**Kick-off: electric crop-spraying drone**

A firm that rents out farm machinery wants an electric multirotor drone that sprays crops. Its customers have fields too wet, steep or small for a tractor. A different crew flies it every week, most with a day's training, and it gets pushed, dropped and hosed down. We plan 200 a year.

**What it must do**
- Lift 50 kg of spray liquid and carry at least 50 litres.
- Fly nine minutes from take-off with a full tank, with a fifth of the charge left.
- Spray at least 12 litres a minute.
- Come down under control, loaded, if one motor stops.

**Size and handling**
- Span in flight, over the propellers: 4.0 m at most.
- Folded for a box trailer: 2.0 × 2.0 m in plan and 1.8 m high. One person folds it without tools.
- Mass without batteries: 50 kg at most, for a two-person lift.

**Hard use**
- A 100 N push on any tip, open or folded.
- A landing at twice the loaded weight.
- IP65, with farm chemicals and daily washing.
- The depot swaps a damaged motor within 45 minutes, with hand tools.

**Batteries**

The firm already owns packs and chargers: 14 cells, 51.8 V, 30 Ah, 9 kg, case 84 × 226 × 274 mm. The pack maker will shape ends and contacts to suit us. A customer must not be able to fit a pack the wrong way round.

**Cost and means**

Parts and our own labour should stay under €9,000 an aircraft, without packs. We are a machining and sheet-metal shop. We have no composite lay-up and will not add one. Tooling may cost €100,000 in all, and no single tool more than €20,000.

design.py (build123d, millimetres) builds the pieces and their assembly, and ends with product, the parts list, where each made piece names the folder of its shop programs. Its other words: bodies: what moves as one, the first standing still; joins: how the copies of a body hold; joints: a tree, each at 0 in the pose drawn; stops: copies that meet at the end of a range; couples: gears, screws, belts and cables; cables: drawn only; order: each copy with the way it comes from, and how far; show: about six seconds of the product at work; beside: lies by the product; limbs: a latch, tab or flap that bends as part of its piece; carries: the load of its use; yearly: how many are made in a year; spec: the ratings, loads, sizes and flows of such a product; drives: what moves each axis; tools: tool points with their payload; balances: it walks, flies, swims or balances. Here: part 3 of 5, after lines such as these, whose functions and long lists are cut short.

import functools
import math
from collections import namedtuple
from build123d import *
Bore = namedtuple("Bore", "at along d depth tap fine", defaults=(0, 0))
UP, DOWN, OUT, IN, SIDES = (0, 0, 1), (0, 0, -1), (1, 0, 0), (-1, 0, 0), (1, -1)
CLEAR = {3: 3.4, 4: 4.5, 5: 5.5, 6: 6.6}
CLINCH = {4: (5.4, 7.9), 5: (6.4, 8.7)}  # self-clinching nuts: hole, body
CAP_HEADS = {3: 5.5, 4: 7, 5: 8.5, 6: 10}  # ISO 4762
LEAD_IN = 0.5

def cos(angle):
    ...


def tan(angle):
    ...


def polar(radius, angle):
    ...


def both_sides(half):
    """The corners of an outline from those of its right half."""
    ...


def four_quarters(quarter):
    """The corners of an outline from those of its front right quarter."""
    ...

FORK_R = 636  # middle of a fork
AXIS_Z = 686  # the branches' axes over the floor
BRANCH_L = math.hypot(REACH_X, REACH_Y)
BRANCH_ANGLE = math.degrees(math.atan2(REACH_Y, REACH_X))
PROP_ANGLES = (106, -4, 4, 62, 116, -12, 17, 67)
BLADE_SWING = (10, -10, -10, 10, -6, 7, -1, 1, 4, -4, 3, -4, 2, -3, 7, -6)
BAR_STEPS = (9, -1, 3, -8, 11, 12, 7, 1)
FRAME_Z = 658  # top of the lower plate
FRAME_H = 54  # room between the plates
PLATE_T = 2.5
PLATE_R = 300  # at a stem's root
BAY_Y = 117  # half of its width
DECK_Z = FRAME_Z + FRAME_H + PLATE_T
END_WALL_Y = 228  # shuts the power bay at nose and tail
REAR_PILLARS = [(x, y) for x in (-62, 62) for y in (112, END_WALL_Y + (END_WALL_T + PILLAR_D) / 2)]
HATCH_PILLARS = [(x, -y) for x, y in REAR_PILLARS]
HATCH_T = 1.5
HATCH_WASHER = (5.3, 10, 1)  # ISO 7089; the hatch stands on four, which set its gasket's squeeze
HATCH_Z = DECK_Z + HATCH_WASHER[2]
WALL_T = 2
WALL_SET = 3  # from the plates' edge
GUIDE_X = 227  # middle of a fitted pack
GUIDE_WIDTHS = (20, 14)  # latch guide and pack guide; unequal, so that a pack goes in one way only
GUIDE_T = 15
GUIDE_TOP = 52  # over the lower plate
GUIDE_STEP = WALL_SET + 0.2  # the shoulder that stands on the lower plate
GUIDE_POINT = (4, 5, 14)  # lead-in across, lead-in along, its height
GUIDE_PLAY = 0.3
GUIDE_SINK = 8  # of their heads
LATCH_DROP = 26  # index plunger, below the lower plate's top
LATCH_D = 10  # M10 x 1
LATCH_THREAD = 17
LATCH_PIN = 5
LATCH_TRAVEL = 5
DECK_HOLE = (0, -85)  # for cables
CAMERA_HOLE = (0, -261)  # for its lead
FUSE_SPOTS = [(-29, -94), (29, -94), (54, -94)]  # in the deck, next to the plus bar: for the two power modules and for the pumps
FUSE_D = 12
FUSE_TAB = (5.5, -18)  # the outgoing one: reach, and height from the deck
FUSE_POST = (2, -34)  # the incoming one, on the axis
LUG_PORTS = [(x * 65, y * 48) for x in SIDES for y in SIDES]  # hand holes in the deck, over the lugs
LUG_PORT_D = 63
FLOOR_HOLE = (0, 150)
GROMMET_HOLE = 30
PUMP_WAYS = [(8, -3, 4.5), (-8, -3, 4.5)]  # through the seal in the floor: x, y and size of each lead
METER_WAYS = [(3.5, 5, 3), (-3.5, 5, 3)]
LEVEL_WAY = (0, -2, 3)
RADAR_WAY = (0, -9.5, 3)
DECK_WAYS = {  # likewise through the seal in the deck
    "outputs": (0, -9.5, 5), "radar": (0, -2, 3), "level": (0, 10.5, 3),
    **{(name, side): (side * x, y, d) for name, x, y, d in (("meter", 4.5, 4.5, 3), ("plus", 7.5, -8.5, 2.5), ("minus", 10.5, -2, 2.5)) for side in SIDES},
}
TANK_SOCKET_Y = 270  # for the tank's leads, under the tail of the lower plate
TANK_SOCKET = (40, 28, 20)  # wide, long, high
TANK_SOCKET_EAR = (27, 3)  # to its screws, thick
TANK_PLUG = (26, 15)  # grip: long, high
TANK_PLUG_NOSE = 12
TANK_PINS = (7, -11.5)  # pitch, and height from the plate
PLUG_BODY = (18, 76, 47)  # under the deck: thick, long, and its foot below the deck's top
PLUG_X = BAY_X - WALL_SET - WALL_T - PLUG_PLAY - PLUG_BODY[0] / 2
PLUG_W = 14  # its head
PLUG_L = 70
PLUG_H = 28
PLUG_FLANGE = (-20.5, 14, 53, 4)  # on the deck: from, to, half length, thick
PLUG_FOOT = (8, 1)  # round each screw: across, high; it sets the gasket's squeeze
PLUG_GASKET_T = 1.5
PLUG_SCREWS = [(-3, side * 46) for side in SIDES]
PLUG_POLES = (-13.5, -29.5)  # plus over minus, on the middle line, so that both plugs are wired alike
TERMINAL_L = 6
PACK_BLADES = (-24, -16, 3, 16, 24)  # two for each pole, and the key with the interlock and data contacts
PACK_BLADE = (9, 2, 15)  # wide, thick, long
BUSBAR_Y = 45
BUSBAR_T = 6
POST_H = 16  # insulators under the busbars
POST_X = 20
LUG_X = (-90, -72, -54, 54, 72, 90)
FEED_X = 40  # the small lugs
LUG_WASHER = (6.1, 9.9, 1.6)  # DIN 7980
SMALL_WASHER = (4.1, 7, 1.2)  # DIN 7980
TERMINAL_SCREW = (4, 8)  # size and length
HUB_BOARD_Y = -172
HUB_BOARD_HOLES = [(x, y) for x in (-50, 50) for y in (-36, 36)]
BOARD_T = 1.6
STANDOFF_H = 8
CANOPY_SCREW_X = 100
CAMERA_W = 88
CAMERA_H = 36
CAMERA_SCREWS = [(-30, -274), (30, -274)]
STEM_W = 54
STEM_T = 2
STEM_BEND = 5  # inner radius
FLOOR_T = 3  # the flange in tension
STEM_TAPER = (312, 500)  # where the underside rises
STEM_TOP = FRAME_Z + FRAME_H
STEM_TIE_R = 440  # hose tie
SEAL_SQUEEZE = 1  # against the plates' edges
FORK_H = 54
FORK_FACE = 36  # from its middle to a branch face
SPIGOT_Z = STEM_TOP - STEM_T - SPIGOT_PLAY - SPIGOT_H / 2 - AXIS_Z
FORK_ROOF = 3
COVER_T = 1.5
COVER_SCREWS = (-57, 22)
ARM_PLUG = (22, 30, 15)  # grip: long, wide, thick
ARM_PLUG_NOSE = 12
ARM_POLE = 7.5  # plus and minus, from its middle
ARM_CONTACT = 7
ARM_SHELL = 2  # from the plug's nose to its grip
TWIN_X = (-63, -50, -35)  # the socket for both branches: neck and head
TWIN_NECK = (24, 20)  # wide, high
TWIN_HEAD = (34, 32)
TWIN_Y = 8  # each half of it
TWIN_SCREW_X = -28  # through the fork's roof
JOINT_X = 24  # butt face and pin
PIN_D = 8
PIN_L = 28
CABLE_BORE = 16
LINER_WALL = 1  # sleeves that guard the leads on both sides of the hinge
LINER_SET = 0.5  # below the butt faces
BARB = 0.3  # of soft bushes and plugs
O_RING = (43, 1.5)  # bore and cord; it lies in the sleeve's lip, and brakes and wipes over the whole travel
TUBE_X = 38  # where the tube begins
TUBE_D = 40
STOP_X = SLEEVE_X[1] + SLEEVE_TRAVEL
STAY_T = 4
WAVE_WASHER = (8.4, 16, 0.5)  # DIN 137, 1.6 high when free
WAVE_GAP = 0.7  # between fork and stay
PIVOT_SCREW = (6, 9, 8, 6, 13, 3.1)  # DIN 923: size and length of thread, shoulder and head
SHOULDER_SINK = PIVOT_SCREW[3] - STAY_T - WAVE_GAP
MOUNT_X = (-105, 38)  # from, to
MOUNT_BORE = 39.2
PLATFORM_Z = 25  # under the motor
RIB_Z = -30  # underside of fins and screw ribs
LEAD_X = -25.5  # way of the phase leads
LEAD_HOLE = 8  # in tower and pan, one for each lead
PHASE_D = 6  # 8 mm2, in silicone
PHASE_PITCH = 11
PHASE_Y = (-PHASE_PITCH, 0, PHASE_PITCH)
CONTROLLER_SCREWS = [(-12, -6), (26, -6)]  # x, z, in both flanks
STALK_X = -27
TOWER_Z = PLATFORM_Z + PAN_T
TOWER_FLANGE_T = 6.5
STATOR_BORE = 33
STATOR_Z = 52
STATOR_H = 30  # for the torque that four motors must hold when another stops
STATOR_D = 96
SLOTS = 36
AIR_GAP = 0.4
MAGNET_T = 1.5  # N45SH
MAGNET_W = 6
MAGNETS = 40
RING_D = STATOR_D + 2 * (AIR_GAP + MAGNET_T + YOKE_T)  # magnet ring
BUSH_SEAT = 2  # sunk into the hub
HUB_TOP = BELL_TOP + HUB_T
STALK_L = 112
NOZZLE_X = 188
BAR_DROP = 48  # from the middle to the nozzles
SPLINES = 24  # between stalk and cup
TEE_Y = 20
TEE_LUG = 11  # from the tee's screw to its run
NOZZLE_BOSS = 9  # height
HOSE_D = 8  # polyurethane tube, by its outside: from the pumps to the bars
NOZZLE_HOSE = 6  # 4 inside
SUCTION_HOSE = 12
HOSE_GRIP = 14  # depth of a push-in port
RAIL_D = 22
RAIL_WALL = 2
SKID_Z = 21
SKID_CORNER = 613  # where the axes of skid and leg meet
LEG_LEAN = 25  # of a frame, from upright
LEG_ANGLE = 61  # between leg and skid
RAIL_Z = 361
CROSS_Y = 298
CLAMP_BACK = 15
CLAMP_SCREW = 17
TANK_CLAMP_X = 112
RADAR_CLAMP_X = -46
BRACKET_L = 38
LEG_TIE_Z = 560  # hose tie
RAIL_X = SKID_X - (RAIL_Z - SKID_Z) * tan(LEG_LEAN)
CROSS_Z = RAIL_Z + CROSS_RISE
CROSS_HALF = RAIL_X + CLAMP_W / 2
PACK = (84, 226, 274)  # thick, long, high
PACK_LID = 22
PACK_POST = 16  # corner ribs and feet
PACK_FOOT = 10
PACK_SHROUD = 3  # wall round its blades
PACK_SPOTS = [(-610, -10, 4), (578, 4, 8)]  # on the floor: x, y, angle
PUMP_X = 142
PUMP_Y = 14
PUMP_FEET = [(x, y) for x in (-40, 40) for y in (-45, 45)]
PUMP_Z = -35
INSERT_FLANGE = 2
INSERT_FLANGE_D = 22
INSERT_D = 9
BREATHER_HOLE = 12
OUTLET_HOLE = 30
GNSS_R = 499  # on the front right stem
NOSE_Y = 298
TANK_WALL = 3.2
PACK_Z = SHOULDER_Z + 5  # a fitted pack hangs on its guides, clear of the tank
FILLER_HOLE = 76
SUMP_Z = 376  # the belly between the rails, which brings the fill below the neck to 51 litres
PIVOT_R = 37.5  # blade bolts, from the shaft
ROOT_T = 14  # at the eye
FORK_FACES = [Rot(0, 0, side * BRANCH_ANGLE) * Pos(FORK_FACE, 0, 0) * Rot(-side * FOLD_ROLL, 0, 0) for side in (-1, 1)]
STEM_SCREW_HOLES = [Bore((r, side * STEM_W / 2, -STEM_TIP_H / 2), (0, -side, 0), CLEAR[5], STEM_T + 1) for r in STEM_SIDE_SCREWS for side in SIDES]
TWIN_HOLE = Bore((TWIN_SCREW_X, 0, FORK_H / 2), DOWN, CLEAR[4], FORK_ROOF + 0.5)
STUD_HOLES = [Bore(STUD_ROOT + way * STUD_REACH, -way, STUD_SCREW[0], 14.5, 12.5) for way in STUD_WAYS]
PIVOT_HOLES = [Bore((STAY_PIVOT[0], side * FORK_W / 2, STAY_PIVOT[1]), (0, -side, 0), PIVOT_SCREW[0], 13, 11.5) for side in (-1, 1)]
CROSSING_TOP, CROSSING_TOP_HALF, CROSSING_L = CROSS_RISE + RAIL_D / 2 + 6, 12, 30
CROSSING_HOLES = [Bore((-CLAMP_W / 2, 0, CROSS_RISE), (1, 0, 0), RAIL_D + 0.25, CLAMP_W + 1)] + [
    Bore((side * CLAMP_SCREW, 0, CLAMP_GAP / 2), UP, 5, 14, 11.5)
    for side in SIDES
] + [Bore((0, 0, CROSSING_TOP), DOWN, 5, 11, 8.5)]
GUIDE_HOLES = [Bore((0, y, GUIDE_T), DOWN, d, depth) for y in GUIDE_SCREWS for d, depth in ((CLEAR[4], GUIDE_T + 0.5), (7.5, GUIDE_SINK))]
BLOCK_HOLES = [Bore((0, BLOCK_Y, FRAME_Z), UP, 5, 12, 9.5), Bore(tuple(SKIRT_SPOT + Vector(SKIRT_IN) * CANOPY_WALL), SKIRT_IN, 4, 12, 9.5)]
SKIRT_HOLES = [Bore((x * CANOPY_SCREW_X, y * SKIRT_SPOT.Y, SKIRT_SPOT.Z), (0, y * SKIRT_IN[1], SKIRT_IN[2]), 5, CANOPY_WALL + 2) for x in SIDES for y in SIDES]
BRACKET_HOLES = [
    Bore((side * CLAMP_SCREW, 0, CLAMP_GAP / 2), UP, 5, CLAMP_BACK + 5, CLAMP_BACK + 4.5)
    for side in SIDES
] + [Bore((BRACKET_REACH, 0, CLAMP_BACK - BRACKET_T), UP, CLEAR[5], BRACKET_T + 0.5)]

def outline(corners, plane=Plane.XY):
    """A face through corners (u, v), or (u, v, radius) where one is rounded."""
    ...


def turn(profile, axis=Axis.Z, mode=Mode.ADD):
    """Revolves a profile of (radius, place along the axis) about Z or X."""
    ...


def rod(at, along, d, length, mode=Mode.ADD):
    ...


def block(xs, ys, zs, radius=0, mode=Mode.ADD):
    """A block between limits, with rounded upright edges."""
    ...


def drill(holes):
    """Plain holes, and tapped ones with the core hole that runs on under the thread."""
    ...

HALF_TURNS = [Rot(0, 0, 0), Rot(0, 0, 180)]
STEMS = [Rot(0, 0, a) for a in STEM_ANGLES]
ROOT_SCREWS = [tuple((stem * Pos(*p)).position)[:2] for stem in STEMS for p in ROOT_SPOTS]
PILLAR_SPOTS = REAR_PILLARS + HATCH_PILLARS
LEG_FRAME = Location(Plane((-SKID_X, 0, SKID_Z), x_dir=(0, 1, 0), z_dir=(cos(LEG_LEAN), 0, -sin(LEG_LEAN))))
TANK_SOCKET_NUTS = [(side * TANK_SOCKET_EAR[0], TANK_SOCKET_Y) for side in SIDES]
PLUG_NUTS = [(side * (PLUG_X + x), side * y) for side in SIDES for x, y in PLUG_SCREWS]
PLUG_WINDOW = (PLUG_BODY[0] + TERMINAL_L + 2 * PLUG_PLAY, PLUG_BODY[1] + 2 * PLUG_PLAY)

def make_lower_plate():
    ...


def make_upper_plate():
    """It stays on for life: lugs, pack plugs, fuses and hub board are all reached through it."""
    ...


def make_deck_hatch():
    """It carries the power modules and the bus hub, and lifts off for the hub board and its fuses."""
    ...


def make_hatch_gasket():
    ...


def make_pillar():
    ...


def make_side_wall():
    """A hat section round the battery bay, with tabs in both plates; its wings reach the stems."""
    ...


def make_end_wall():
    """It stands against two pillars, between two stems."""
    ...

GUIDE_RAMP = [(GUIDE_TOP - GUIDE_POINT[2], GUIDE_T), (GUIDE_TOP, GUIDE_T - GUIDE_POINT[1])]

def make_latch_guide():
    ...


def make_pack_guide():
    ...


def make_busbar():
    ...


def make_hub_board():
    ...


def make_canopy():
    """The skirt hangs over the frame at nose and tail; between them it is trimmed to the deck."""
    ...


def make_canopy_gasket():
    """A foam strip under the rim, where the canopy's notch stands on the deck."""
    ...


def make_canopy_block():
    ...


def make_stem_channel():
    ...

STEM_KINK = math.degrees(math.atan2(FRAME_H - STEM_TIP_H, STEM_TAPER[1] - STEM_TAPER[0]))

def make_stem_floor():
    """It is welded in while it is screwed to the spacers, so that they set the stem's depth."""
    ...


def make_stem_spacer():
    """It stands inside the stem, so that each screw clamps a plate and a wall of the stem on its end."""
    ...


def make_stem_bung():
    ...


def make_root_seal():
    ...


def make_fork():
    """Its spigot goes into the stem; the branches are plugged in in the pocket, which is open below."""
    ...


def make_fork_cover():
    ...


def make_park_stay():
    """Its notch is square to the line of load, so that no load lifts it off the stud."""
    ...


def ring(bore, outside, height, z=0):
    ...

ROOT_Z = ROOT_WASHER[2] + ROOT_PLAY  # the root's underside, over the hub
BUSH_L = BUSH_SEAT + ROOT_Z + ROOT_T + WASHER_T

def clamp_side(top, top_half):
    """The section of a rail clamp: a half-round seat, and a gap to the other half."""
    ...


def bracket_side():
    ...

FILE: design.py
def make_tank_bracket():
    """The upper half of a clamp on the cross rail. The tank's rounded edge lies in its cradle, and is screwed down to its tongue."""
    with BuildPart() as bracket:
        extrude(bracket_side(), BRACKET_L / 2, both=True)
        drill(BRACKET_HOLES)
    return bracket.part


def make_rail_crossing():
    """The upper half of a clamp on the side rail, with a bore for the cross rail."""
    with BuildPart() as crossing:
        extrude(clamp_side(CROSSING_TOP, CROSSING_TOP_HALF), CROSSING_L / 2, both=True)
        drill(CROSSING_HOLES)
    return crossing.part


# Bought parts, to their catalogue sizes
def key_socket(across, top, depth):
    extrude(outline([polar(across / 2 / cos(30), a) for a in range(0, 360, 60)], Plane.XY.offset(top)), -depth, mode=Mode.SUBTRACT)


def shank(d, length):
    return [(0, -length), (0.4 * d, -length), (d / 2, 0.12 * d - length), (d / 2, 0)]


@functools.cache
def make_cap_screw(d=5, length=14):
    head, key = CAP_HEADS[d], {3: 2.5, 4: 3, 5: 4, 6: 5}[d]
    with BuildPart() as screw:
        turn([*shank(d, length), (head / 2, 0), (head / 2, 0.9 * d), (0.45 * head, d), (0, d)])
        key_socket(key, d, 0.55 * d)
    return screw.part


@functools.cache
def make_button_screw(d=5, length=10):
    head, key = {3: (5.7, 2), 4: (7.6, 2.5), 5: (9.5, 3), 6: (10.5, 4)}[d]
    with BuildPart() as screw:
        turn([*shank(d, length), (head / 2, 0), (head / 2, 0.1 * d), (0.4 * head, 0.36 * d), (0.24 * head, 0.55 * d), (0, 0.55 * d)])
        key_socket(key, 0.55 * d, 0.35 * d)
    return screw.part


@functools.cache
def make_tapping_screw(d=3.5, length=16):
    with BuildPart() as screw:
        turn([(0, -length), (0.1 * d, -length), (d / 2, 0.8 * d - length), (d / 2, 0), (0.95 * d, 0), (0.95 * d, 0.45 * d), (0.62 * d, 0.82 * d), (0, 0.82 * d)])
        for w, h in ((0.5, 0.1), (0.1, 0.5)):
            block((-w * d, w * d), (-h * d, h * d), (0.4 * d, d), mode=Mode.SUBTRACT)
    return screw.part


def make_terminal_screw():
    """Its spring washer is captive."""
    _, washer, thick = SMALL_WASHER
    with BuildPart() as screw:
        add(Pos(0, 0, thick) * make_button_screw(*TERMINAL_SCREW))
        rod((0, 0, 0), UP, washer, thick)
    return screw.part


def make_shoulder_screw(d, length, shoulder, grip, head, height):
    with BuildPart() as screw:
        turn([*shank(d, length), (shoulder / 2, 0), (shoulder / 2, grip), (head / 2, grip), (head / 2, grip + height, 1), (0, grip + height)])
        block((-head, head), (-0.13 * d, 0.13 * d), (grip + height / 2, grip + height), mode=Mode.SUBTRACT)
    return screw.part


def make_lock_nut():
    d, across, hexagon, height = 5, 8, 4.7, 6.2
    with BuildPart() as nut:
        extrude(outline([polar(across / 2 / cos(30), a) for a in range(0, 360, 60)]), hexagon)
        rod((0, 0, 0), UP, 0.9 * across, height)
        rod((0, 0, 0), UP, d, height, Mode.SUBTRACT)
    return nut.part


def make_clinch_nut(d):
    hole, body = CLINCH[d]
    with BuildPart() as nut:
        turn([(d / 2, -0.9), (hole / 2, -0.9), (hole / 2, 0), (body / 2, 0), (body / 2, 2), (d / 2, 2)])
    return nut.part


def make_thin_nut(d=10, across=16, height=5):
    with BuildPart() as nut:
        extrude(outline([polar(across / 2 / cos(30), a) for a in range(0, 360, 60)]), height)
        rod((0, 0, 0), UP, d, height, Mode.SUBTRACT)
    return nut.part


def make_o_ring(bore=O_RING[0], cord=O_RING[1]):
    with BuildPart() as seal:
        Torus((bore + cord) / 2, cord / 2)
    return seal.part


def make_hinge_pin():
    r = PIN_D / 2
    with BuildPart() as pin:
        turn([(0, 0), (r - 0.8, 0), (r, 0.8), (r, PIN_L - 0.8), (r - 0.8, PIN_L), (0, PIN_L)])
    return pin.part


def make_stator():
    """Thirty-six wound teeth on a spoked carrier, with the phase terminals under one spoke."""
    yoke = STATOR_D / 2 - 14
    with BuildPart() as stator:
        with BuildSketch(Plane.XY.offset(STATOR_Z)):
            Circle(STATOR_D / 2)
            with PolarLocations((yoke + STATOR_D / 2) / 2 + 1, SLOTS, 180 / SLOTS):
                Rectangle(STATOR_D / 2 - yoke, 1.2, mode=Mode.SUBTRACT)
            with PolarLocations(25, 6, 30):
                Circle(5.5, mode=Mode.SUBTRACT)
            Circle(STATOR_BORE / 2, mode=Mode.SUBTRACT)
        extrude(amount=STATOR_H)
        with BuildSketch(Plane.XY.offset(STATOR_Z - 4)):
            with PolarLocations(yoke + 6.5, SLOTS):
                Rectangle(10, 4.6)
        extrude(amount=STATOR_H + 8)
        block((LEAD_X - 4, LEAD_X + 4), (PHASE_Y[0] - 4, PHASE_Y[-1] + 4), (STATOR_Z - 5, STATOR_Z), 2)
    return stator.part

def make_magnet_ring():
    inside = STATOR_D / 2 + AIR_GAP
    with BuildPart() as magnets:
        with BuildSketch(Plane.XY.offset(STATOR_Z - 1)):
            Circle(RING_D / 2)
            Circle(inside + MAGNET_T, mode=Mode.SUBTRACT)
            with PolarLocations(inside + MAGNET_T / 2 + 0.1, MAGNETS):
                Rectangle(MAGNET_T + 0.2, MAGNET_W)
        extrude(amount=STATOR_H + 2)
    return magnets.part


def plug_nose(place=Location(), play=0.0, mode=Mode.ADD):
    """It is square at the plus end and round at the other, so that it goes in one way only."""
    (_, wide, thick), less = ARM_PLUG, ARM_SHELL - play
    y, z = wide / 2 - less, thick / 2 - less
    extrude(place * outline([(y, -z, 0.5), (y, z, 0.5), (-y, z, z - 0.5), (-y, -z, z - 0.5)], Plane.YZ), -ARM_PLUG_NOSE - play, mode=mode)


def make_arm_plug():
    length, wide, thick = ARM_PLUG
    with BuildPart() as plug:
        extrude(outline(four_quarters([(wide / 2, -thick / 2, 4)]), Plane.YZ), length)
        plug_nose()
        drill([Bore((-ARM_PLUG_NOSE, side * ARM_POLE, 0), OUT, ARM_CONTACT, ARM_PLUG_NOSE - 1) for side in SIDES])
    return plug.part


TWIN_PLUGS = [Pos(TWIN_X[2], side * TWIN_Y, 0) * Rot(side * 90, 0, 0) for side in (-1, 1)]
TWIN_TAP = Bore((TWIN_SCREW_X, 0, FORK_H / 2 - FORK_ROOF), DOWN, 4, 7)


def make_twin_socket():
    """The end of a stem's harness. It hangs by its bracket under the fork's roof."""
    roof = FORK_H / 2 - FORK_ROOF
    with BuildPart() as socket:
        for (wide, high), z, start, end in ((TWIN_NECK, SPIGOT_Z, *TWIN_X[:2]), (TWIN_HEAD, 0, *TWIN_X[1:])):
            extrude(Pos(0, 0, z) * outline(four_quarters([(wide / 2, -high / 2, 4)]), Plane.YZ.offset(start)), end - start)
        block(TWIN_X[1:], (-5, 5), (0, roof))
        block((TWIN_X[1], TWIN_SCREW_X + 5), (-5, 5), (roof - TWIN_TAP.depth, roof), 2)
        for place in TWIN_PLUGS:
            plug_nose(place, 0.02, Mode.SUBTRACT)
            for side in SIDES:
                add(place * Solid.make_cylinder(ARM_CONTACT / 2, ARM_PLUG_NOSE - 1, Plane((-ARM_PLUG_NOSE - 1, side * ARM_POLE, 0), z_dir=OUT)))
        drill([TWIN_TAP])
    return socket.part


CONTROLLER_X, CONTROLLER_TOP, CONTROLLER_HEAD = (-48, 29), 5, 6
CONTROLLER_TAPS = [Bore((x, side * MOUNT_BORE / 2, z), (0, -side, 0), 3, 8) for x, z in CONTROLLER_SCREWS for side in SIDES]
PHASE_TAPS = [Bore((CONTROLLER_X[1], y, 0), IN, 4, 7) for y in PHASE_Y]
PHASE_LUG = (9, 1.2, 7, 12)  # palm: wide, thick; barrel: across, long
PHASE_Z = CONTROLLER_TOP + 0.2 + PHASE_LUG[2] / 2


def make_motor_controller():
    """Potted with its supply leads in an aluminium trough. It slides in from the tube's end, under the phase leads, and its round head shuts the bore.
    The phase terminals, between barriers in its moulded end, are reached with the lamp off."""
    start, end = CONTROLLER_X
    with BuildPart() as controller:
        rod((start, 0, 0), OUT, MOUNT_BORE - 0.4, end - start)
        block((start + CONTROLLER_HEAD, end), (-20, 20), (CONTROLLER_TOP, 20), mode=Mode.SUBTRACT)
        for y in (-PHASE_PITCH / 2, PHASE_PITCH / 2):
            block((end - PHASE_LUG[3], end + 5), (y - 0.6, y + 0.6), (-7, PHASE_Z + 4))
        drill(CONTROLLER_TAPS + PHASE_TAPS)
    return controller.part


def make_phase_lug():
    """Its palm is square to its barrel."""
    wide, thick, barrel, length = PHASE_LUG
    with BuildPart() as lug:
        block((-wide / 2, wide / 2), (-wide / 2, PHASE_Z + barrel / 2), (0, thick), 3)
        rod((0, PHASE_Z, thick / 2), DOWN, barrel - 0.2, length + thick / 2)
        drill([Bore((0, 0, 0), UP, 4.3, thick)])
    return lug.part


NOZZLE_STEM, HOSE_NUT_Z = NOZZLE_BOSS + 11.5, NOZZLE_BOSS + 6.5
NOZZLE_BARB = [(2.15, 0), (2.15, 3.5), (2.4, 3.5), (1.9, 6.5), (1.5, 6.5)]  # for tube of 4 inside


def make_nozzle_body():
    """Threaded stem with a hose barb, and the anti-drip diaphragm valve at its side."""
    with BuildPart() as body:
        turn([
            (1.5, -56), (8, -56), (8, -50), (10, -50), (10, -24), (6, -20), (6, -2), (6.7, -2), (6.7, 0), (5, 0), (5, NOZZLE_STEM),
            *[(r, NOZZLE_STEM + z) for r, z in NOZZLE_BARB],
        ])
        rod((4, 0, -34), (1, 0, 0), 17, 10)
        extrude(outline([(y, z - 34) for y, z in (polar(14 - k % 2 * 1.3, k * 22.5) for k in range(16))], Plane.YZ.offset(12)), 14)
        rod((26, 0, -34), (1, 0, 0), 15, 12)
    return body.part


def make_hose_nut():
    """A union nut: its collar pinches the tube on the barb."""
    with BuildPart() as nut:
        extrude(outline([polar(6 / cos(30), a) for a in range(0, 360, 60)]), 11)
        drill([Bore((0, 0, 0), UP, 10, NOZZLE_STEM - HOSE_NUT_Z + 1), Bore((0, 0, 0), UP, NOZZLE_HOSE + 0.2, 11)])
    return nut.part


def make_nozzle_cap():
    with BuildPart() as cap:
        turn([(8, -51), (13, -51), (13, -66), (8, -71), (5.5, -71), (4, -79), (0.6, -79), (1.5, -56), (8, -56)])
        for side in SIDES:
            block((-1.5, 1.5), (side * 11, side * 19), (-66, -53))
    return cap.part


TEE_R, TEE_ARM = 6.5, 22


def make_hose_tee(inlet, outlets):
    """Each port has a collet and an O-ring"""
    middle = Vector(0, TEE_LUG, TEE_R)
    with BuildPart() as tee:
        rod((-TEE_ARM, TEE_LUG, TEE_R), OUT, 2 * TEE_R, 2 * TEE_ARM)
        rod(middle, inlet, 2 * TEE_R - 0.6, TEE_ARM)
        block((-4.5, 4.5), (-4.5, TEE_LUG), (0, 4), 2)
        drill([Bore((0, 0, 0), UP, 3.7, 4), Bore((-TEE_ARM, TEE_LUG, TEE_R), OUT, 5, 2 * TEE_ARM), Bore(middle, inlet, 4.6, TEE_ARM)])
        drill([Bore(middle + Vector(way) * TEE_ARM, -Vector(way), d, HOSE_GRIP) for way, d in ((inlet, HOSE_D), (OUT, outlets), (IN, outlets))])
    return tee.part


HOSE_ROOM, TIE_W, TIE_T = HOSE_D / 2 + 0.3, 3.6, 1.1
HOSE_Z = -TUBE_D / 2 - HOSE_ROOM
STEM_TIE_H = FRAME_H - (STEM_TIE_R - TIE_W / 2 - STEM_TAPER[0]) * tan(STEM_KINK)


def hose_tie(posts, hose_z):
    """A band round posts (y, z, radius), listed counter-clockwise from the hose, with its head under the hose."""
    posts = [(0, hose_z, HOSE_ROOM), *posts]
    slopes = [
        math.degrees(math.atan2(z1 - z0, y1 - y0) - math.acos((r0 - r1) / math.hypot(y1 - y0, z1 - z0)))
        for (y0, z0, r0), (y1, z1, r1) in zip(posts, posts[1:] + posts[:1])
    ]
    with BuildPart() as tie:
        with BuildSketch(Plane.YZ):
            for grown, mode in ((TIE_T, Mode.ADD), (0, Mode.SUBTRACT)):
                arcs = [
                    Edge.make_three_point_arc(*[Vector(y, z) + Vector(polar(r + grown, start + (end - start) % 360 * part)) for part in (0, 0.5, 1)])
                    for (y, z, r), start, end in zip(posts, slopes[-1:] + slopes, slopes)
                ]
                add(Face(Wire([edge for arc, on in zip(arcs, arcs[1:] + arcs) for edge in (arc, Edge.make_line(arc @ 1, on @ 0))])), mode=mode)
        extrude(amount=TIE_W / 2, both=True)
        block((-3, 3), (-2.5, 2.5), (hose_z - 10, hose_z - 5))
    return tie.part


def make_cable_tie(d):
    return hose_tie([(0, 0, d / 2)], -d / 2 - HOSE_ROOM)


def make_stem_tie():
    half, r = STEM_W / 2, STEM_BEND + STEM_T
    return hose_tie([(half - 0.3, 0.1 - STEM_TIE_H, 0.35), (half - r, -r, r), (r - half, -r, r), (0.3 - half, 0.1 - STEM_TIE_H, 0.35)], -STEM_TIE_H - HOSE_ROOM)


def make_grommet(bore=GROMMET_HOLE - 4):
    r = GROMMET_HOLE / 2
    with BuildPart() as grommet:
        turn([(bore / 2, -2), (r + 3, -2), (r + 3, 0), (r, 0), (r, PLATE_T), (r + 3, PLATE_T), (r + 3, PLATE_T + 2), (bore / 2, PLATE_T + 2)])
    return grommet.part


def make_port_plug():
    """A blind grommet."""
    r = LUG_PORT_D / 2
    with BuildPart() as plug:
        turn([(0, PLATE_T), (r - 2, PLATE_T), (r - 2, -2), (r + 2, -2), (r + 2, 0), (r, 0), (r, PLATE_T), (r + 3, PLATE_T), (r + 3, PLATE_T + 2, 1), (0, PLATE_T + 2)])
    return plug.part


def cable_seal(ways):
    """A solid grommet that grips each lead. It is slit from its rim to each way, so that leads go in with their plugs on; the slits are left out"""
    with BuildPart() as seal:
        add(make_grommet(0))
        drill([Bore((x, y, -2), UP, d, PLATE_T + 4) for x, y, d in ways])
    return seal.part


def barbs(r, *places):
    """Rings on a soft part, sloping toward the lower end, which goes in first."""
    return [corner for at in places for corner in ((r, at - 2), (r + BARB, at), (r, at))]


def make_fold_liner(start=JOINT_X + LINER_SET, end=TUBE_X - LINER_SET):
    r = CABLE_BORE / 2
    with BuildPart() as liner:
        turn([(r - LINER_WALL, start), (r, start), *barbs(r, start + 6, start + 11), (r, end), (r - LINER_WALL, end)], Axis.X)
    return liner.part


def make_lead_bush():
    """It guards a phase lead where it passes tower and pan, and seals round it."""
    r, top, low = LEAD_HOLE / 2, TOWER_Z + TOWER_FLANGE_T, PLATFORM_Z - 1
    with BuildPart() as bush:
        turn([(PHASE_D / 2, low), (r, low), *barbs(r, top - 4, top - 1), (r, top), (r + 1.2, top), (r + 1.2, top + 1.2), (PHASE_D / 2, top + 1.2)])
    return bush.part


def make_tube_plug():
    r = RAIL_D / 2 - RAIL_WALL
    with BuildPart() as plug:
        turn([(0, 0), (r - 2.5, 0), (r - 2.5, -11), (r - 1, -11), *barbs(r, -7, -3), (r, 0), (RAIL_D / 2, 0), (RAIL_D / 2, 3, 2), (0, 3)])
    return plug.part


def make_insulator():
    with BuildPart() as post:
        extrude(outline([polar(9, a) for a in range(0, 360, 60)]), POST_H)
        drill([Bore((0, 0, 0), UP, 5, 6.5), Bore((0, 0, POST_H), DOWN, 5, 6.5)])
    return post.part


def make_standoff():
    with BuildPart() as post:
        extrude(outline([polar(2.75 / cos(30), a) for a in range(0, 360, 60)]), STANDOFF_H)
        drill([Bore((0, 0, 0), UP, 3, STANDOFF_H)])
    return post.part


LUG_T, LUG_L = 2, 32


def make_cable_lug():
    with BuildPart() as lug:
        block((-7, 7), (-7, 16), (0, LUG_T), 4)
        rod((0, 13, 6.5), (0, 1, 0), 13, LUG_L - 13)
        drill([Bore((0, 0, 0), UP, 6.4, LUG_T)])
    return lug.part


FEED_LUG_T, FEED_LUG_L = 0.8, 18


def make_feed_lug():
    with BuildPart() as lug:
        block((-4, 4), (-4, 9), (0, FEED_LUG_T), 3)
        rod((0, 7, 3.2), (0, 1, 0), 6, FEED_LUG_L - 7)
        drill([Bore((0, 0, 0), UP, 4.3, FEED_LUG_T)])
    return lug.part


LATCH_HEX = 6


def make_latch_body():
    with BuildPart() as body:
        rod((0, 0, 0), DOWN, LATCH_D, LATCH_THREAD)
        extrude(outline([polar(6.5 / cos(30), a) for a in range(0, 360, 60)]), LATCH_HEX)
        rod((0, 0, LATCH_HEX), DOWN, LATCH_PIN + 0.06, LATCH_HEX + LATCH_THREAD, Mode.SUBTRACT)
    return body.part


def make_latch_pin():
    """The pack's ramp pushes it back, and its spring shoots it into the pack's hole; the knob frees the pack."""
    r, tip, knob = LATCH_PIN / 2, -LATCH_THREAD - LATCH_TRAVEL, LATCH_HEX
    with BuildPart() as pin:
        turn([(0, tip), (r - LEAD_IN, tip), (r, tip + LEAD_IN), (r, knob), (7, knob), (7, knob + 9, 3), (10.5, knob + 14, 2), (10.5, knob + 20, 3), (0, knob + 20)])
    return pin.part


FUSE_THREAD = 12


def make_fuse_holder():
    """Its cap is turned off from the deck."""
    (reach, tab), (r, post) = FUSE_TAB, FUSE_POST
    with BuildPart() as holder:
        turn([
            (0, post - 3), (r, post - 3), (r, post + 3), (reach - 1, post + 3), (reach - 1, -FUSE_THREAD), (FUSE_D / 2, -FUSE_THREAD), (FUSE_D / 2, 0), (8, 0), (8, 3),
            (7, 3), (7, 12, 2), (0, 12),
        ])
        rod((0, 0, tab), (0, 1, 0), 4, reach)
    return holder.part


PLUG_TERMINALS = [(-PLUG_BODY[0] / 2 - TERMINAL_L, 0, z) for z in PLUG_POLES]


def blades(top, play, mode):
    wide, thick, length = PACK_BLADE
    for y in PACK_BLADES:
        block((-wide / 2 - play, wide / 2 + play), (y - thick / 2 - play, y + thick / 2 + play), (top - length, top), mode=mode)


def plug_flange(z, thick):
    start, end, half, _ = PLUG_FLANGE
    block((start, end), (-half, half), (z, z + thick), 9)


def make_pack_plug():
    """The female half: its floating contacts lie deep in slots that no finger enters. It hangs in the deck by its flange, and lifts out with its cables."""
    (thick, length, foot), (boss, gap) = PLUG_BODY, PLUG_FOOT
    with BuildPart() as plug:
        block((-PLUG_W / 2, PLUG_W / 2), (-PLUG_L / 2, PLUG_L / 2), (gap, PLUG_H), 3)
        chamfer(plug.edges().group_by(Axis.Z)[-1], 1.5)
        plug_flange(gap, PLUG_FLANGE[3])
        block((-thick / 2, thick / 2), (-length / 2, length / 2), (-foot, gap), 3)
        for spot in PLUG_TERMINALS:
            rod(spot, OUT, 14, TERMINAL_L)
        for p in PLUG_SCREWS:
            rod((*p, 0), UP, boss, gap)
        blades(PLUG_H, GUIDE_PLAY, Mode.SUBTRACT)
        drill([Bore((*p, 0), UP, CLEAR[4], gap + PLUG_FLANGE[3]) for p in PLUG_SCREWS])
    return plug.part


def make_plug_gasket():
    (wide, length), middle = PLUG_WINDOW, -TERMINAL_L / 2
    with BuildPart() as gasket:
        plug_flange(0, PLUG_GASKET_T)
        block((middle - wide / 2, middle + wide / 2), (-length / 2, length / 2), (0, PLUG_GASKET_T), 3, Mode.SUBTRACT)
        drill([Bore((*p, 0), UP, PLUG_FOOT[0] + 0.4, PLUG_GASKET_T) for p in PLUG_SCREWS])
    return gasket.part


def tank_plug_nose(play=0.0, mode=Mode.ADD):
    """Its lower corners are round, so that it goes in one way only."""
    (wide, length, _), z, half = TANK_SOCKET, TANK_PINS[1], TANK_PLUG[1] / 2 - ARM_SHELL + play
    section = both_sides([(wide / 2 - ARM_SHELL + play, z - half, 4), (wide / 2 - ARM_SHELL + play, z + half, 0.5)])
    extrude(outline(section, Plane.XZ.offset(-length / 2)), TANK_PLUG_NOSE + play, (0, -1, 0), mode=mode)


def make_tank_socket():
    (wide, length, high), (ear, thick) = TANK_SOCKET, TANK_SOCKET_EAR
    with BuildPart() as socket:
        block((-wide / 2, wide / 2), (-length / 2, length / 2), (-high, 0), 1)
        block((-ear - 6, ear + 6), (-7, 7), (-thick, 0), 5)
        tank_plug_nose(0.02, Mode.SUBTRACT)
        drill([Bore((side * ear, 0, 0), DOWN, CLEAR[4], thick) for side in SIDES])
    return socket.part


def make_tank_plug():
    (wide, length, _), (grip, high), z = TANK_SOCKET, TANK_PLUG, TANK_PINS[1]
    with BuildPart() as plug:
        block((-wide / 2, wide / 2), (length / 2, length / 2 + grip), (z - high / 2, z + high / 2), 1)
        tank_plug_nose()
    return plug.part


BAY_ENDS = [Location(Plane((GUIDE_X, side * (BAY_Y + WALL_SET), FRAME_Z), x_dir=(side, 0, 0), z_dir=(0, -side, 0))) for side in SIDES]
FITTED = Pos(GUIDE_X, 0, PACK_Z)


def pack_groove(width, latched):
    """In its guide's coordinates. Its roof has the guide's point, so that the pack's weight centres it there."""
    (across, _, high), half, floor, mouth = GUIDE_POINT, width / 2 + GUIDE_PLAY, GUIDE_T + GUIDE_PLAY, PACK_Z - FRAME_Z
    ramp = [(mouth, floor + LATCH_TRAVEL + 1), (mouth + PACK_FOOT, floor + LATCH_TRAVEL + 1), (mouth + PACK_FOOT + 20, floor)]
    with BuildPart() as groove:
        extrude(outline(both_sides([(half, mouth), (half, GUIDE_TOP - high), (width / 2, GUIDE_TOP - high), (width / 2 - across, GUIDE_TOP)])), 2 * GUIDE_T)
        extrude(outline([(mouth, 0), *ramp, (GUIDE_RAMP[0][0], floor), *GUIDE_RAMP, (GUIDE_TOP, 0)], Plane.YZ), width, both=True, mode=Mode.INTERSECT)
        if latched:
            rod((0, -LATCH_DROP, GUIDE_T), UP, LATCH_PIN + 0.5, LATCH_TRAVEL + 1)
    return groove.part


def make_battery_pack():
    """Ribbed case on two long feet, lid with handle and button, and the nose with its shrouded blades. Two unequal grooves in its ends take the guides."""
    (w, length, h), (x, _, face) = PACK, FITTED.inverse().position + Vector(PLUG_X, 0, DECK_Z + PLUG_H + 1)
    lid, hood = h - PACK_LID, PACK_BLADE[2] + 1
    with BuildPart() as pack:
        block((-w / 2 - 1, w / 2 + 1), (-length / 2 - 1, length / 2 + 1), (lid, h), 13)
        fillet(pack.edges().group_by(Axis.Z)[-1], 5)
        block((-26, -12), (-50, 50), (h - 3, h), 3, Mode.SUBTRACT)
        rod((-19, 70, h - 1), UP, 12, 1, Mode.SUBTRACT)
        extrude(outline(both_sides([(50, h + 22, 10), (72, h), (92, h), (92, h + 5), (80, h + 5, 4), (55, h + 29, 14)]), Plane.YZ.offset(-2)), 22)
        block((-w / 2, w / 2), (-length / 2, length / 2), (0, lid), 12)
        block((PACK_POST - w / 2, w / 2 - PACK_POST), (-length, length), (0, PACK_FOOT), mode=Mode.SUBTRACT)
        for side, end, width in zip(SIDES, BAY_ENDS, GUIDE_WIDTHS):
            add(FITTED.inverse() * end * pack_groove(width, side > 0), mode=Mode.SUBTRACT)
            block((side * (w / 2 - 1.5), side * w), (-length / 2 + 22, length / 2 - 22), (18, lid - 44), mode=Mode.SUBTRACT)
            block((PACK_POST - w / 2, w / 2 - PACK_POST), (side * (length / 2 - 1), side * length), (PACK_FOOT, lid - 8), mode=Mode.SUBTRACT)
            block((-26, -2), (side * (length / 2 - 2), side * length), (h - 13, h - 7), mode=Mode.SUBTRACT)
        block((x - PLUG_W / 2 - PACK_SHROUD, 4 - w / 2), (-52, 52), (face - hood, lid - 4), 2)
        block((x - PLUG_W / 2 - 1, x + PLUG_W / 2 + 1), (-PLUG_L / 2 - 1, PLUG_L / 2 + 1), (face - hood, face), 3, Mode.SUBTRACT)
        with BuildPart(mode=Mode.PRIVATE) as contacts:
            blades(face, 0, Mode.ADD)
        add(Pos(x, 0, 0) * contacts.part)
    return pack.part


def cased_board(w, length, h, sockets):
    """An avionics case on its damping pad, with a row of sockets in each long side."""
    with BuildPart() as case:
        block((2 - w / 2, w / 2 - 2), (2 - length / 2, length / 2 - 2), (0, 3), 3)
        block((-w / 2, w / 2), (-length / 2, length / 2), (3, h), 4)
        chamfer(case.edges().group_by(Axis.Z)[-1], 1.5)
        with Locations([((k + 0.5 - sockets / 2) * 12, side * length / 2, h / 2 + 1) for k in range(sockets) for side in SIDES]):
            Box(9, 4, 5, mode=Mode.SUBTRACT)
    return case.part


def make_radio():
    with BuildPart() as radio:
        add(cased_board(84, 66, 22, 3))
        block((-20, 20), (-20, 20), (22, 32), 4)
        with BuildSketch(Plane.XY.offset(32)):
            Circle(18)
            Circle(7, mode=Mode.SUBTRACT)
            with PolarLocations(12, 6):
                Rectangle(14, 2, mode=Mode.SUBTRACT)
        extrude(amount=-8, mode=Mode.SUBTRACT)
        for side in SIDES:
            rod((side * 41, 20, 14), (side, 0, 0), 9, 70)
    return radio.part


def make_gnss_puck():
    with BuildPart() as puck:
        turn([(0, 0), (22, 0), (22, 3), (33, 3), (33, 13, 5), (0, 15)])
        block((-100, -20), (-7, 7), (TIE_T + 0.4, 8), 3)
    return puck.part


CAMERA_FRONT = -NOSE_Y - 14


def make_camera():
    """A hooded camera between two lamps."""
    with BuildPart() as camera:
        extrude(outline(both_sides([(CAMERA_W / 2, 0, 2), (CAMERA_W / 2, CAMERA_H, 10)]), Plane.XZ.offset(-CAMERA_FRONT)), -48)
        extrude(outline(both_sides([(CAMERA_W / 2 - 3, 3, 2), (CAMERA_W / 2 - 3, CAMERA_H - 4, 7)]), Plane.XZ.offset(-CAMERA_FRONT)), -8, mode=Mode.SUBTRACT)
        rod((0, CAMERA_FRONT + 8, 17), (0, -1, 0), 22, 10)
        drill([Bore((0, CAMERA_FRONT - 2, 17), (0, 1, 0), 14, 2), *(Bore((*p, 0), UP, 4, 8) for p in CAMERA_SCREWS)])
    return camera.part


def make_camera_lamp():
    with BuildPart() as lamp:
        turn([(0, 0), (10, 0), (10, 6), (7, 9), (0, 10)])
    return lamp.part


RADAR_PORT, RADAR_PLUG_L = Bore((18, -20, -35), OUT, 9, 8), 24


def make_radar():
    with BuildPart() as radar:
        block((RADAR_PORT.at[0], 84), (-34, 30), (-62, 0), 8)
        fillet(radar.edges().group_by(Axis.Z)[0], 5)
        block((-10, 26), (-24, 24), (-3, 0), 4)
        drill([RADAR_PORT, *(Bore((0, side * CLAMP_SCREW, 0), DOWN, CLEAR[5], 4) for side in SIDES)])
    return radar.part


def make_radar_plug():
    r, deep = RADAR_PORT.d / 2, RADAR_PORT.depth
    with BuildPart() as plug:
        turn([(0, 0.5 - deep), (r, 0.5 - deep), (r, 0), (6, 0), (6, 12), (3, RADAR_PLUG_L), (0, RADAR_PLUG_L)])
    return plug.part


def make_tank_insert():
    with BuildPart() as insert:
        turn([
            (2.5, -INSERT_FLANGE), (INSERT_FLANGE_D / 2, -INSERT_FLANGE), (INSERT_FLANGE_D / 2, 0), (INSERT_D / 2, 0), (INSERT_D / 2, 11), (0, 11), (0, 9.5), (2.5, 9.5),
        ])
    return insert.part


NECK_D, NECK_H, CAP_D, CAP_PITCH, VENT_D = 90, 22, 106, 4, 10


def make_filler_neck():
    """With its strainer basket."""
    r = FILLER_HOLE / 2
    with BuildPart() as neck:
        turn([
            (r, 0), (NECK_D / 2 + 1, 0), (NECK_D / 2 + 1, 4), (NECK_D / 2, 4), (NECK_D / 2, NECK_H), (r - 2, NECK_H), (r - 2, -8), (r - 8, -58), (0, -58), (0, -59),
            (r - 7, -59), (r, -6),
        ])
        drill([Bore((*polar(at, a), -60), UP, 9, 3) for at, step in ((8, 120), (21, 45)) for a in range(0, 360, step)])
    return neck.part


def make_filler_cap():
    with BuildPart() as cap:
        turn([
            (NECK_D / 2, 7), (CAP_D / 2, 7), (CAP_D / 2, NECK_H + 6, 4), (CAP_D / 2 - 9, NECK_H + 6), (CAP_D / 2 - 14, NECK_H + 3), (0, NECK_H + 3), (0, NECK_H),
            (NECK_D / 2, NECK_H),
        ])
        with PolarLocations(CAP_D / 2 + 2.5, 18):
            Cylinder(4, 2 * NECK_H + 14, mode=Mode.SUBTRACT)
        rod((0, 0, NECK_H), UP, VENT_D, 3, Mode.SUBTRACT)
    return cap.part


def make_cap_vent():
    with BuildPart() as vent:
        turn([(3, NECK_H - 2), (VENT_D / 2 + 0.04, NECK_H - 2), (VENT_D / 2 + 0.04, NECK_H + 3), (10, NECK_H + 3), (10, NECK_H + 10, 3), (3, NECK_H + 10)])
    return vent.part


def make_vent_valve():
    """A duckbill. Its lips let air in, and liquid that stands against them presses them shut."""
    with BuildPart() as valve:
        turn([(0, NECK_H - 12), (3.04, NECK_H - 12), (3.04, NECK_H + 2), (2.2, NECK_H + 2), (2.2, NECK_H - 5), (0, NECK_H - 10)])
        for side in SIDES:
            extrude(outline([(side * 0.5, NECK_H - 12), (side * 4, NECK_H - 12), (side * 4, NECK_H - 3)], Plane.XZ), 4, both=True, mode=Mode.SUBTRACT)
    return valve.part


def make_breather():
    r = BREATHER_HOLE / 2
    with BuildPart() as breather:
        turn([(3, -5), (r, -5), (r, 0), (12, 0), (12, 2), (9, 2), (9, 11, 2), (3, 11)])
    return breather.part


OUTLET_X, OUTLET_Z, PORT_D, PORT_BORE = 42, -20, 19, 9  # push-in ports for the suction hose


def make_sump_filter():
    with BuildPart() as sump:
        turn([(0, -34), (26, -34, 3), (26, 0), (OUTLET_HOLE / 2, 0), (OUTLET_HOLE / 2, TANK_WALL), (11, TANK_WALL), (11, -30), (0, -30)])
        for side in SIDES:
            rod((side * 20, 0, OUTLET_Z), (side, 0, 0), PORT_D, OUTLET_X - 20)
        drill([Bore((side * OUTLET_X, 0, OUTLET_Z), (-side, 0, 0), d, depth) for side in SIDES for d, depth in ((SUCTION_HOSE, HOSE_GRIP), (PORT_BORE, OUTLET_X))])
    return sump.part


def make_level_sensor():
    with BuildPart() as sensor:
        turn([(0, -12), (10, -12), (10, -3), (15, -3), (15, 0), (10, 0), (10, 6), (4, 6), (4, 14), (9.5, 14), (9.5, 34), (4, 34), (4, 42), (0, 42)])
    return sensor.part


PUMP_PORT_X, PUMP_PORT_Y, PUMP_STEM = 47, -26, 14  # the inlet is a push-in port, the outlet a stem for the flow meter


def make_pump():
    """Foot, diaphragm head with its two ports, and the motor's base with its controller."""
    with BuildPart() as pump:
        block((-47.5, 47.5), (-52, 52), (-3, 0), 6)
        block((-31, 31), (-70, -12), (-66, -3), 8)
        rod((0, -12, PUMP_Z), (0, 1, 0), 60, 46)
        rod((0, 34, PUMP_Z), (0, 1, 0), 8, 30)
        for side, d in zip(SIDES, (PUMP_STEM, PORT_D)):
            rod((0, PUMP_PORT_Y, PUMP_Z), (side, 0, 0), d, PUMP_PORT_X)
        drill([Bore((-PUMP_PORT_X, PUMP_PORT_Y, PUMP_Z), OUT, d, depth) for d, depth in ((SUCTION_HOSE, HOSE_GRIP), (PORT_BORE, 2 * PUMP_PORT_X))])
        drill([Bore((*p, 0), DOWN, CLEAR[5], 3) for p in PUMP_FEET])
    return pump.part


def make_pump_rotor():
    with BuildPart() as rotor:
        rod((0, 34.5, PUMP_Z), (0, 1, 0), 58, 35.5)
        drill([Bore((0, 34.5, PUMP_Z), (0, 1, 0), 8.1, 30), *(Bore((x, 70, PUMP_Z + z), (0, -1, 0), 9, 5) for x, z in (polar(18, a) for a in range(0, 360, 60)))])
    return rotor.part


METER_X, METER_ARM = 64, 26


def make_flow_meter():
    """It is pushed onto the pump's outlet, and has an outlet for the front and for the rear stem."""
    y = PUMP_PORT_Y
    with BuildPart() as meter:
        rod((METER_X, y, PUMP_Z - 14), UP, 30, 28)
        rod((35, y, PUMP_Z), OUT, 20, 20)
        rod((METER_X, y - METER_ARM, PUMP_Z), (0, 1, 0), 13, 2 * METER_ARM)
        drill([Bore((35, y, PUMP_Z), OUT, d, depth) for d, depth in ((PUMP_STEM, PUMP_PORT_X - 35), (PORT_BORE, METER_X - 30))])
        drill([Bore((METER_X, y + side * METER_ARM, PUMP_Z), (0, -side, 0), d, depth) for side in SIDES for d, depth in ((HOSE_D, HOSE_GRIP), (5, METER_ARM))])
    return meter.part


# Places
def at(*frames):
    """Every combination of places, each within the one before."""
    places = [Location()]
    for frame in frames:
        places = [outer * inner for outer in places for inner in (frame if isinstance(frame, list) else [frame])]
    return places


def placed(piece, *frames):
    return [piece.moved(place) for place in at(*frames)]


def heads(holes, stack=0.0):
    """The places of screws in holes, with so much under their heads."""
    return [Location(Plane(Vector(h.at) - Vector(h.along) * stack, z_dir=-Vector(h.along))) for h in holes]


def spots(points, z):
    return [Pos(*p, z) for p in points]


OVER, TO_X = Rot(180, 0, 0), Rot(0, 90, 0) * Rot(0, 0, 90)
STEM_TOPS = at(STEMS, Pos(0, 0, STEM_TOP))
FORKS = at(STEMS, Pos(FORK_R, 0, AXIS_Z))
FOLDS = at(FORKS, FORK_FACES)
BRANCHES = at(FORKS, [Rot(0, 0, side * BRANCH_ANGLE) for side in (-1, 1)])
MOUNTS = at(BRANCHES, Pos(BRANCH_L, 0, 0))
ROTORS = [Pos(mount.position) * Rot(0, 0, angle) for mount, angle in zip(MOUNTS, PROP_ANGLES)]
PIVOT = at(HALF_TURNS, Pos(PIVOT_R, 0, HUB_TOP))
BLADES = [pivot * Rot(0, 0, swing) for pivot, swing in zip(at(ROTORS, PIVOT, Pos(0, 0, ROOT_Z + ROOT_T / 2)), BLADE_SWING)]
STRAP_Z = HUB_TOP + BUSH_L - BUSH_SEAT
LAMP = Pos(MOUNT_X[1], 0, 0) * TO_X
PHASE_LUGS = [Pos(CONTROLLER_X[1], y, 0) * TO_X for y in PHASE_Y]
STALK_END = Pos(STALK_X, 0, RIB_Z - STALK_L)
BARS = [mount * STALK_END * Rot(0, 0, step * 360 / SPLINES) for mount, step in zip(MOUNTS, BAR_STEPS)]
NOZZLE = at(HALF_TURNS, Pos(NOZZLE_X, 0, -BAR_DROP - NOZZLE_BOSS))
BAR_TEE, FORK_TEE = Pos(0, TEE_Y, -1), Pos(COVER_SCREWS[0], 0, -FORK_H / 2 - COVER_T) * Rot(0, 0, -90) * OVER
GUIDES = at(HALF_TURNS, BAY_ENDS)
LATCHES = at(GUIDES[0::2], Pos(0, -LATCH_DROP, GUIDE_T - LATCH_THREAD) * OVER)
COLLARS = at(BRANCHES, Pos(FORK_FACE + STOP_X, 0, 0))
STUDS = [collar * heads(STUD_HOLES, -SHOULDER_SINK)[k % 2] for k, collar in enumerate(COLLARS)]
PIVOTS = at(FORKS, heads(PIVOT_HOLES))
STAYS = at(FORKS, [Location(Plane(Vector(h.at) - Vector(h.along) * (WAVE_GAP + STAY_T / 2), x_dir=IN, z_dir=(0, 1, 0))) for h in PIVOT_HOLES])
BUSBARS = at(HALF_TURNS, Pos(0, BUSBAR_Y, FRAME_Z + POST_H))
LUG_TURNS = (125, 20, 160, -160, -20, -125)
LUGS = at(BUSBARS, [Pos(x, 0, BUSBAR_T) * Rot(0, 0, turned) for x, turned in zip(LUG_X, LUG_TURNS)])
FEEDS = at(BUSBARS, [Pos(side * FEED_X, 0, BUSBAR_T) for side in SIDES])  # two on the minus bar, two on the plus bar; the second of each takes two lugs
FEED_TURNS = ((150,), (-115, 175), (10,), (-50, 12))
FEED_LUGS = [feed * Pos(0, 0, n * FEED_LUG_T) * Rot(0, 0, turned) for feed, turns in zip(FEEDS, FEED_TURNS) for n, turned in enumerate(turns)]
FEED_TOPS = [feed * Pos(0, 0, len(turns) * FEED_LUG_T) for feed, turns in zip(FEEDS, FEED_TURNS)]
POSTS = at(HALF_TURNS, spots([(side * POST_X, BUSBAR_Y) for side in SIDES], FRAME_Z))
STANDOFFS = at(Pos(0, HUB_BOARD_Y, 0), spots(HUB_BOARD_HOLES, FRAME_Z))
PLUGS = at(HALF_TURNS, Pos(PLUG_X, 0, DECK_Z))
FUSES = [Pos(*p, DECK_Z) * Rot(0, 0, turned) for p, turned in zip(FUSE_SPOTS, (-90, 90, 180))]
TANK_LINK = Pos(0, TANK_SOCKET_Y, FRAME_Z - PLATE_T)
BLOCKS = at(HALF_TURNS, [Pos(side * CANOPY_SCREW_X, 0, 0) for side in SIDES])
UNDER_PLATE = Pos(0, 0, -PLATE_T) * OVER
LEGS = at(HALF_TURNS, LEG_FRAME)
LEG_TIE_UP = (LEG_TIE_Z - SKID_Z) / cos(LEG_LEAN)
LEG_TIES = at(LEGS, [Pos(side * (SKID_CORNER - LEG_TIE_UP / tan(LEG_ANGLE)), LEG_TIE_UP, 0) * Rot(0, 0, 90 + side * (90 - LEG_ANGLE)) for side in SIDES])
CROSSINGS = [Pos(x * RAIL_X, y * CROSS_Y, RAIL_Z) for y in SIDES for x in SIDES]
RAIL_PLUGS = [Pos(x * CROSS_HALF, y * CROSS_Y, CROSS_Z) * Rot(0, 90 * x, 0) for y in SIDES for x in SIDES]
BRACKETS = [Pos(x * TANK_CLAMP_X, y * CROSS_Y, CROSS_Z) * Rot(0, 0, -90 * y) for y in SIDES for x in SIDES]
RADAR_CLAMP, RADAR = Pos(RADAR_CLAMP_X, -CROSS_Y, CROSS_Z) * Rot(0, 0, 90), Pos(RADAR_CLAMP_X, -CROSS_Y, CROSS_Z - CLAMP_BACK)
PUMPS = at(HALF_TURNS, Pos(PUMP_X, PUMP_Y, SUMP_Z - INSERT_FLANGE))
PACKS = [Pos(x, y, 0) * Rot(0, 0, turned) for x, y, turned in PACK_SPOTS]
CONTROLLER, BUS_HUB, RADIO = Pos(0, 0, DECK_Z), Pos(0, -170, HATCH_Z + HATCH_T), Pos(0, 170, DECK_Z)
POWER_MODULES = [Pos(side * 66, -178, HATCH_Z + HATCH_T) for side in (-1, 1)]
GNSS = STEM_TOPS[3] * Pos(GNSS_R, 0, 0)

if __name__ == "__main__":
    assembly = Compound(children=[
        Pos(0, 0, FRAME_Z - PLATE_T) * make_lower_plate(),  # Lower plate-1
        Pos(0, 0, STEM_TOP) * make_upper_plate(),  # Upper plate-1

        *placed(make_pillar(), spots(PILLAR_SPOTS, FRAME_Z)),  # Pillar
        *placed(make_button_screw(5, 10), spots(PILLAR_SPOTS, FRAME_Z), UNDER_PLATE),  # Lower plate screw
        *placed(make_button_screw(5, 10), spots(REAR_PILLARS, DECK_Z)),  # Upper plate screw
        Pos(0, HUB_BOARD_Y, DECK_Z) * make_hatch_gasket(),  # Hatch gasket-1
        *placed(ring(*HATCH_WASHER), spots(HATCH_PILLARS, DECK_Z)),  # Hatch washer
        Pos(0, 0, HATCH_Z) * make_deck_hatch(),  # Deck hatch-1
        *placed(make_button_screw(5, 12), spots(HATCH_PILLARS, HATCH_Z + HATCH_T)),  # Hatch screw
        *placed(make_side_wall(), HALF_TURNS, Pos(0, 0, FRAME_Z)),  # Side wall
        *placed(make_end_wall(), HALF_TURNS, Pos(0, END_WALL_Y, FRAME_Z) * Rot(90, 0, 0)),  # End wall
        *placed(make_latch_guide(), GUIDES[0::2]),  # Latch guide
        *placed(make_pack_guide(), GUIDES[1::2]),  # Pack guide
        *placed(make_cap_screw(4, 12), GUIDES, heads(GUIDE_HOLES[0::2], -GUIDE_SINK)),  # Guide screw
        *placed(make_clinch_nut(4), GUIDES, heads(GUIDE_HOLES[0::2], -GUIDE_T - WALL_T), OVER),  # Guide nut
        *placed(make_latch_body(), LATCHES),  # Latch body
        *placed(make_latch_pin(), LATCHES),  # Latch pin
        *placed(make_thin_nut(), GUIDES[0::2], Pos(0, -LATCH_DROP, GUIDE_STEP), OVER),  # Latch nut
        *placed(make_pack_plug(), PLUGS),  # Pack plug
        *placed(make_plug_gasket(), PLUGS),  # Plug gasket
        *placed(make_clinch_nut(4), spots(PLUG_NUTS, STEM_TOP), OVER),  # Plug nut
        *placed(make_button_screw(4, 10), spots(PLUG_NUTS, DECK_Z + PLUG_FOOT[1] + PLUG_FLANGE[3])),  # Plug screw
        *placed(make_insulator(), POSTS),  # Insulator
        *placed(make_button_screw(5, 8), POSTS, UNDER_PLATE),  # Insulator screw
        *placed(make_busbar(), BUSBARS),  # Busbar
        *placed(make_button_screw(5, 12), POSTS, Pos(0, 0, POST_H + BUSBAR_T)),  # Busbar screw
        *placed(make_cable_lug(), LUGS),  # Cable lug
        *placed(ring(*LUG_WASHER), LUGS, Pos(0, 0, LUG_T)),  # Lug washer
        *placed(make_button_screw(6, 10), LUGS, Pos(0, 0, LUG_T + LUG_WASHER[2])),  # Lug screw
        *placed(make_feed_lug(), FEED_LUGS),  # Feed lug
        *placed(make_terminal_screw(), FEED_TOPS),  # Feed screw
        *placed(make_standoff(), STANDOFFS),  # Standoff
        *placed(make_button_screw(3, 6), STANDOFFS, UNDER_PLATE),  # Standoff screw
        Pos(0, HUB_BOARD_Y, FRAME_Z + STANDOFF_H) * make_hub_board(),  # Hub board-1
        *placed(make_button_screw(3, 5), STANDOFFS, Pos(0, 0, STANDOFF_H + BOARD_T)),  # Board screw
        Pos(*FLOOR_HOLE, FRAME_Z - PLATE_T) * cable_seal([*PUMP_WAYS, *METER_WAYS, LEVEL_WAY, RADAR_WAY]),  # Floor seal-1
        Pos(*DECK_HOLE, STEM_TOP) * cable_seal(DECK_WAYS.values()),  # Deck seal-1
        Pos(*CAMERA_HOLE, STEM_TOP) * make_grommet(),  # Grommet-1
        *placed(make_port_plug(), spots(LUG_PORTS, STEM_TOP)),  # Port plug
        *placed(make_fuse_holder(), FUSES[:2]),  # Module fuse holder
        FUSES[2] * make_fuse_holder(),  # Fuse holder-1
        *placed(make_thin_nut(FUSE_D, 15, 3), FUSES, UNDER_PLATE),  # Fuse nut
        TANK_LINK * make_tank_socket(),  # Tank socket-1
        *placed(make_clinch_nut(4), spots(TANK_SOCKET_NUTS, FRAME_Z)),  # Tank socket nut
        *placed(make_button_screw(4, 8), spots(TANK_SOCKET_NUTS, FRAME_Z - TANK_SOCKET_EAR[1]), UNDER_PLATE),  # Tank socket screw
        TANK_LINK * make_tank_plug(),  # Tank plug-1
        CONTROLLER * cased_board(80, 48, 22, 6),  # Flight controller-1
        *placed(cased_board(44, 54, 18, 3), POWER_MODULES),  # Power module
        BUS_HUB * cased_board(72, 56, 20, 5),  # Bus hub-1
        RADIO * make_radio(),  # Radio-1
        GNSS * make_gnss_puck(),  # GNSS puck-1
        Pos(0, 0, FRAME_Z) * make_camera(),  # Camera-1
        *placed(make_camera_lamp(), [Pos(side * 28, CAMERA_FRONT + 8, FRAME_Z + 16) * Rot(90, 0, 0) for side in SIDES]),  # Camera lamp
        *placed(make_button_screw(4, 8), spots(CAMERA_SCREWS, FRAME_Z), UNDER_PLATE),  # Camera screw
        *placed(make_canopy_block(), BLOCKS),  # Canopy block
        *placed(make_button_screw(5, 10), BLOCKS, heads(BLOCK_HOLES[:1], PLATE_T)),  # Block screw
        *placed(make_canopy_gasket(), HALF_TURNS, Pos(0, 0, DECK_Z)),  # Canopy gasket
        Location() * make_canopy(),  # Canopy-1
        *placed(make_button_screw(4, 10), heads(SKIRT_HOLES)),  # Canopy screw
        *placed(make_stem_channel(), STEM_TOPS),  # Stem channel
        *placed(make_stem_floor(), STEM_TOPS),  # Stem floor
        *placed(make_stem_spacer(), spots(ROOT_SCREWS, FRAME_Z + FLOOR_T)),  # Stem spacer
        *placed(make_button_screw(6, 14), at(spots(ROOT_SCREWS, FRAME_Z), UNDER_PLATE) + spots(ROOT_SCREWS, DECK_Z)),  # Stem screw
        *placed(make_root_seal(), STEM_TOPS, Pos(PLATE_R - SEAL_SQUEEZE, 0, -FRAME_H / 2), TO_X),  # Root seal
        *placed(make_fork(), FORKS),  # Fork
        *placed(make_cap_screw(5, 8), STEM_TOPS, heads(STEM_SCREW_HOLES)),  # Fork screw
        *placed(make_stem_tie(), STEM_TOPS, Pos(STEM_TIE_R, 0, 0)),  # Stem tie
        *placed(ring(*WAVE_WASHER), PIVOTS, Pos(0, 0, WAVE_GAP - WAVE_WASHER[2])),  # Stay wave washer
        *placed(make_park_stay(), STAYS),  # Park stay
        *placed(make_shoulder_screw(*PIVOT_SCREW), PIVOTS, Pos(0, 0, -SHOULDER_SINK)),  # Stay screw
        *placed(make_twin_socket(), FORKS),  # Twin socket
        *placed(make_stem_bung(), FORKS, Pos(TWIN_X[0], 0, SPIGOT_Z), TO_X),  # Stem bung
        *placed(make_button_screw(4, 8), FORKS, heads([TWIN_HOLE])),  # Twin socket screw
        *placed(make_arm_plug(), FORKS, TWIN_PLUGS),  # Arm plug
        *placed(make_fork_cover(), FORKS, Pos(0, 0, -FORK_H / 2 - COVER_T)),  # Fork cover
